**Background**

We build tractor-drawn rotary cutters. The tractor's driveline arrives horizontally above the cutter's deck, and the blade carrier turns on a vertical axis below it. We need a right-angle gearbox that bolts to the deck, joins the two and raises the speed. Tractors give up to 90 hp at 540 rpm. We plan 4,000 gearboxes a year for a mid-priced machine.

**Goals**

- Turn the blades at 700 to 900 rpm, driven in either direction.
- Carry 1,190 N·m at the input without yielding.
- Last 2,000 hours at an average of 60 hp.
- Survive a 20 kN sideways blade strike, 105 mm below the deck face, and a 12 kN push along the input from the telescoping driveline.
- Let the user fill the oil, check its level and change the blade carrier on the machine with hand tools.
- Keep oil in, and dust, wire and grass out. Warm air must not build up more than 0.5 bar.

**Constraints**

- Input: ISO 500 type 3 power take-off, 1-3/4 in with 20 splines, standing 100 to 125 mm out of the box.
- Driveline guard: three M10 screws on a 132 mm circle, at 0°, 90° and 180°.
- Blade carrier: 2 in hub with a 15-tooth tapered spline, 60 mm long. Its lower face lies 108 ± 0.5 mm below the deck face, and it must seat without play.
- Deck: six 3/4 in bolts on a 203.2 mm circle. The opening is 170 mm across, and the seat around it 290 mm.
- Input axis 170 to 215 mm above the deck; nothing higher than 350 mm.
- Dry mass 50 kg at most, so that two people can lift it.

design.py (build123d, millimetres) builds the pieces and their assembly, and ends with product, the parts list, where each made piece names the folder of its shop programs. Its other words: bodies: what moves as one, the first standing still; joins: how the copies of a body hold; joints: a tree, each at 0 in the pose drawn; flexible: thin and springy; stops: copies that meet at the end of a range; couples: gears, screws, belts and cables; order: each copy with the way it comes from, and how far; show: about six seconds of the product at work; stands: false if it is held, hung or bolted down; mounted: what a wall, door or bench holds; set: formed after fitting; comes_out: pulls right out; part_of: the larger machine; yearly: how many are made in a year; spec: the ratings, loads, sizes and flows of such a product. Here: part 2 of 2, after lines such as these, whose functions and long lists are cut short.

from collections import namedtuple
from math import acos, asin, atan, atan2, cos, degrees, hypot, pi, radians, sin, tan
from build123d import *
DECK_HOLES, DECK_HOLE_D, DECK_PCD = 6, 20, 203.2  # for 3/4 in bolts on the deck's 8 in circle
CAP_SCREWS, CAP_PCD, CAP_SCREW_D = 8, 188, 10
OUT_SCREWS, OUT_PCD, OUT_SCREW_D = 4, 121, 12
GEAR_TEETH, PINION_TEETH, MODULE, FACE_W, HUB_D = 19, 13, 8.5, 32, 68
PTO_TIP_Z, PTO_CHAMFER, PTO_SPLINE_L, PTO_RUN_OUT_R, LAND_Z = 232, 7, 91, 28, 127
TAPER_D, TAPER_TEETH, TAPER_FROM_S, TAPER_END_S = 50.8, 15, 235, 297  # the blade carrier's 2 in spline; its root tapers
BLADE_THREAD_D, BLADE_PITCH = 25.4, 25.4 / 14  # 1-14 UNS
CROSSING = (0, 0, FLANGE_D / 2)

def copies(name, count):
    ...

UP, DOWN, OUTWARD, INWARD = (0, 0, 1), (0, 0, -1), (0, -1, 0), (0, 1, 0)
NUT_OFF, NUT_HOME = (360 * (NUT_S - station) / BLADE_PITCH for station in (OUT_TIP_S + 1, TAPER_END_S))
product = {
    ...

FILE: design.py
    "joints": [
        # the input is shimmed to 0.1 of end play, the output to a slight drag with its nut at 200 N m or the next slot
        {"name": "input", "type": "hinge", "on": "case", "moves": "input", "at": CROSSING, "axis": UP},
        {"name": "output", "type": "hinge", "on": "case", "moves": "output", "at": CROSSING, "axis": OUTWARD},
        # the nut comes off to take the blade carrier; the user tightens it to 610 N m and pins it
        {"name": "blade nut", "type": "screw", "on": "output", "moves": "blade nut", "at": CROSSING, "axis": INWARD,
         "pitch": BLADE_PITCH, "range": [NUT_OFF, NUT_HOME], "comes_out": True},
    ],
    # in service the carrier's hub stops the nut before the shaft's shoulder does
    "stops": [{"joint": "blade nut", "at": NUT_HOME, "between": ["Blade nut-1", "Output shaft-1"]}],

    "couples": [{"follows": "output", "drive": "input", "ratio": -GEAR_TEETH / PINION_TEETH,
                 "between": ["Pinion-1", "Bevel gear-1"]}],
    "order": [
        {"put": ["Housing-1"]},
        {"put": ["Input bearing cup-2"], "from": UP, "travel": 240},
        # the upper cup goes in through the cap's opening, and a draw bolt through the neck pulls it home
        {"put": ["Upper bearing cup-1"], "path": [(0, 95, 0), (0, 0, 200)]},
        {"put": ["Lower bearing cup-1"], "from": OUTWARD, "travel": 40},
        {"group": "output shaft", "steps": [
            {"put": ["Output shaft-1"]},
            {"put": ["Lower bearing cone-1"], "from": INWARD, "travel": 170},
            {"put": ["Output spacer-1"], "from": INWARD, "travel": 150},
            {"put": ["Pinion shim-2"], "from": INWARD, "travel": 105}]},
        {"put": ["@output shaft"], "from": OUTWARD, "travel": 170},
        # these go in through the cap's opening, then onto the shaft; the cone goes on warm, and the nut draws it home
        {"put": ["Upper bearing cone-1"], "path": [(0, 100, 0), (0, 0, 200)]},
        {"put": ["Pinion shim-1"], "path": [(0, 78, 0), (0, 0, 200)]},
        {"put": ["Pinion-1"], "path": [(0, 78, 0), (0, 0, 200)]},
        {"put": ["Pinion washer-1"], "path": [(0, 35, 0), (0, 0, 200)]},
        {"put": ["Pinion nut-1"], "path": [(0, 35, 0), (0, 0, 200)]},
        {"put": ["Cotter pin-1"], "from": UP, "travel": 170},
        {"put": ["Output gasket-1"], "from": OUTWARD, "travel": 165},
        {"group": "output cap", "steps": [{"put": ["Output cap-1"]}, {"put": ["Output seal-1"], "from": INWARD, "travel": 25}]},
        {"put": ["@output cap"], "from": OUTWARD, "travel": 170},
        {"put": copies("Output lock washer", OUT_SCREWS), "from": OUTWARD, "travel": 30},
        {"put": copies("Output cap screw", OUT_SCREWS), "from": OUTWARD, "travel": 60},
        {"group": "input shaft", "steps": [
            {"put": ["Input shaft-1"]},
            {"put": ["Retaining ring-1"], "from": UP, "travel": 210},
            {"put": ["Input spacer-1"], "from": UP, "travel": 205},
            {"put": ["Bevel gear-1"], "from": UP, "travel": 205},
            {"put": ["Input shim-1"], "from": UP, "travel": 165},
            {"put": ["Input bearing cone-1"], "from": UP, "travel": 165},
            {"put": ["Input shim-2"], "from": DOWN, "travel": 30},
            {"put": ["Input bearing cone-2"], "from": DOWN, "travel": 30}]},
        # the rear cone steps round the pinion nut
        {"put": ["@input shaft"], "path": [(0, 0, 55), (0, 20, 0), (0, 0, 185)]},
        {"put": ["Input gasket-1"], "from": UP, "travel": 160},
        {"group": "input cap", "steps": [
            {"put": ["Input cap-1"]},
            {"put": ["Input bearing cup-1"], "from": DOWN, "travel": 35},
            {"put": ["Input seal-1"], "from": UP, "travel": 20}]},
        {"put": ["@input cap"], "from": UP, "travel": 165},
        {"put": copies("Input lock washer", CAP_SCREWS), "from": UP, "travel": 40},
        {"put": copies("Input cap screw", CAP_SCREWS), "from": UP, "travel": 60},
        {"put": ["Level plug washer-1"], "from": (1, 0, 0), "travel": 40},
        {"put": ["Level plug-1"], "from": (1, 0, 0), "travel": 45},
        {"put": ["Relief plug washer-1"], "from": INWARD, "travel": 30},
        {"put": ["Relief plug-1"], "from": INWARD, "travel": 30},
        {"put": ["Blade nut-1"], "from": OUTWARD, "travel": 40},
    ],
    "show": [{"move": {"input": 480}, "seconds": 6, "steady": True}],
    "spec": {  # 90 hp at 540 rpm
        "grams": 41000,
        "mates": [["Housing-1", f"PCD {DECK_PCD}"]],
        "loads": [{"joint": "input", "newton_metres": 1190},
                  # the driveline's push as it telescopes, a blade's strike, and the relief plug's setting
                  {"on": "Input shaft-1", "newtons": 12000, "way": DOWN, "at": (0, 0, CROSSING[2] + PTO_TIP_Z)},
                  {"on": "Output shaft-1", "newtons": 20000, "way": (1, 0, 0), "at": (0, -TAPER_END_S, CROSSING[2])},
                  {"in": "Housing-1", "bar": 0.35}],
        "work": [{"drive": "input", "by": "motor", "out": "output", "travel": 526, "newtons": 790000, "rated": 1190000}],
    },
}
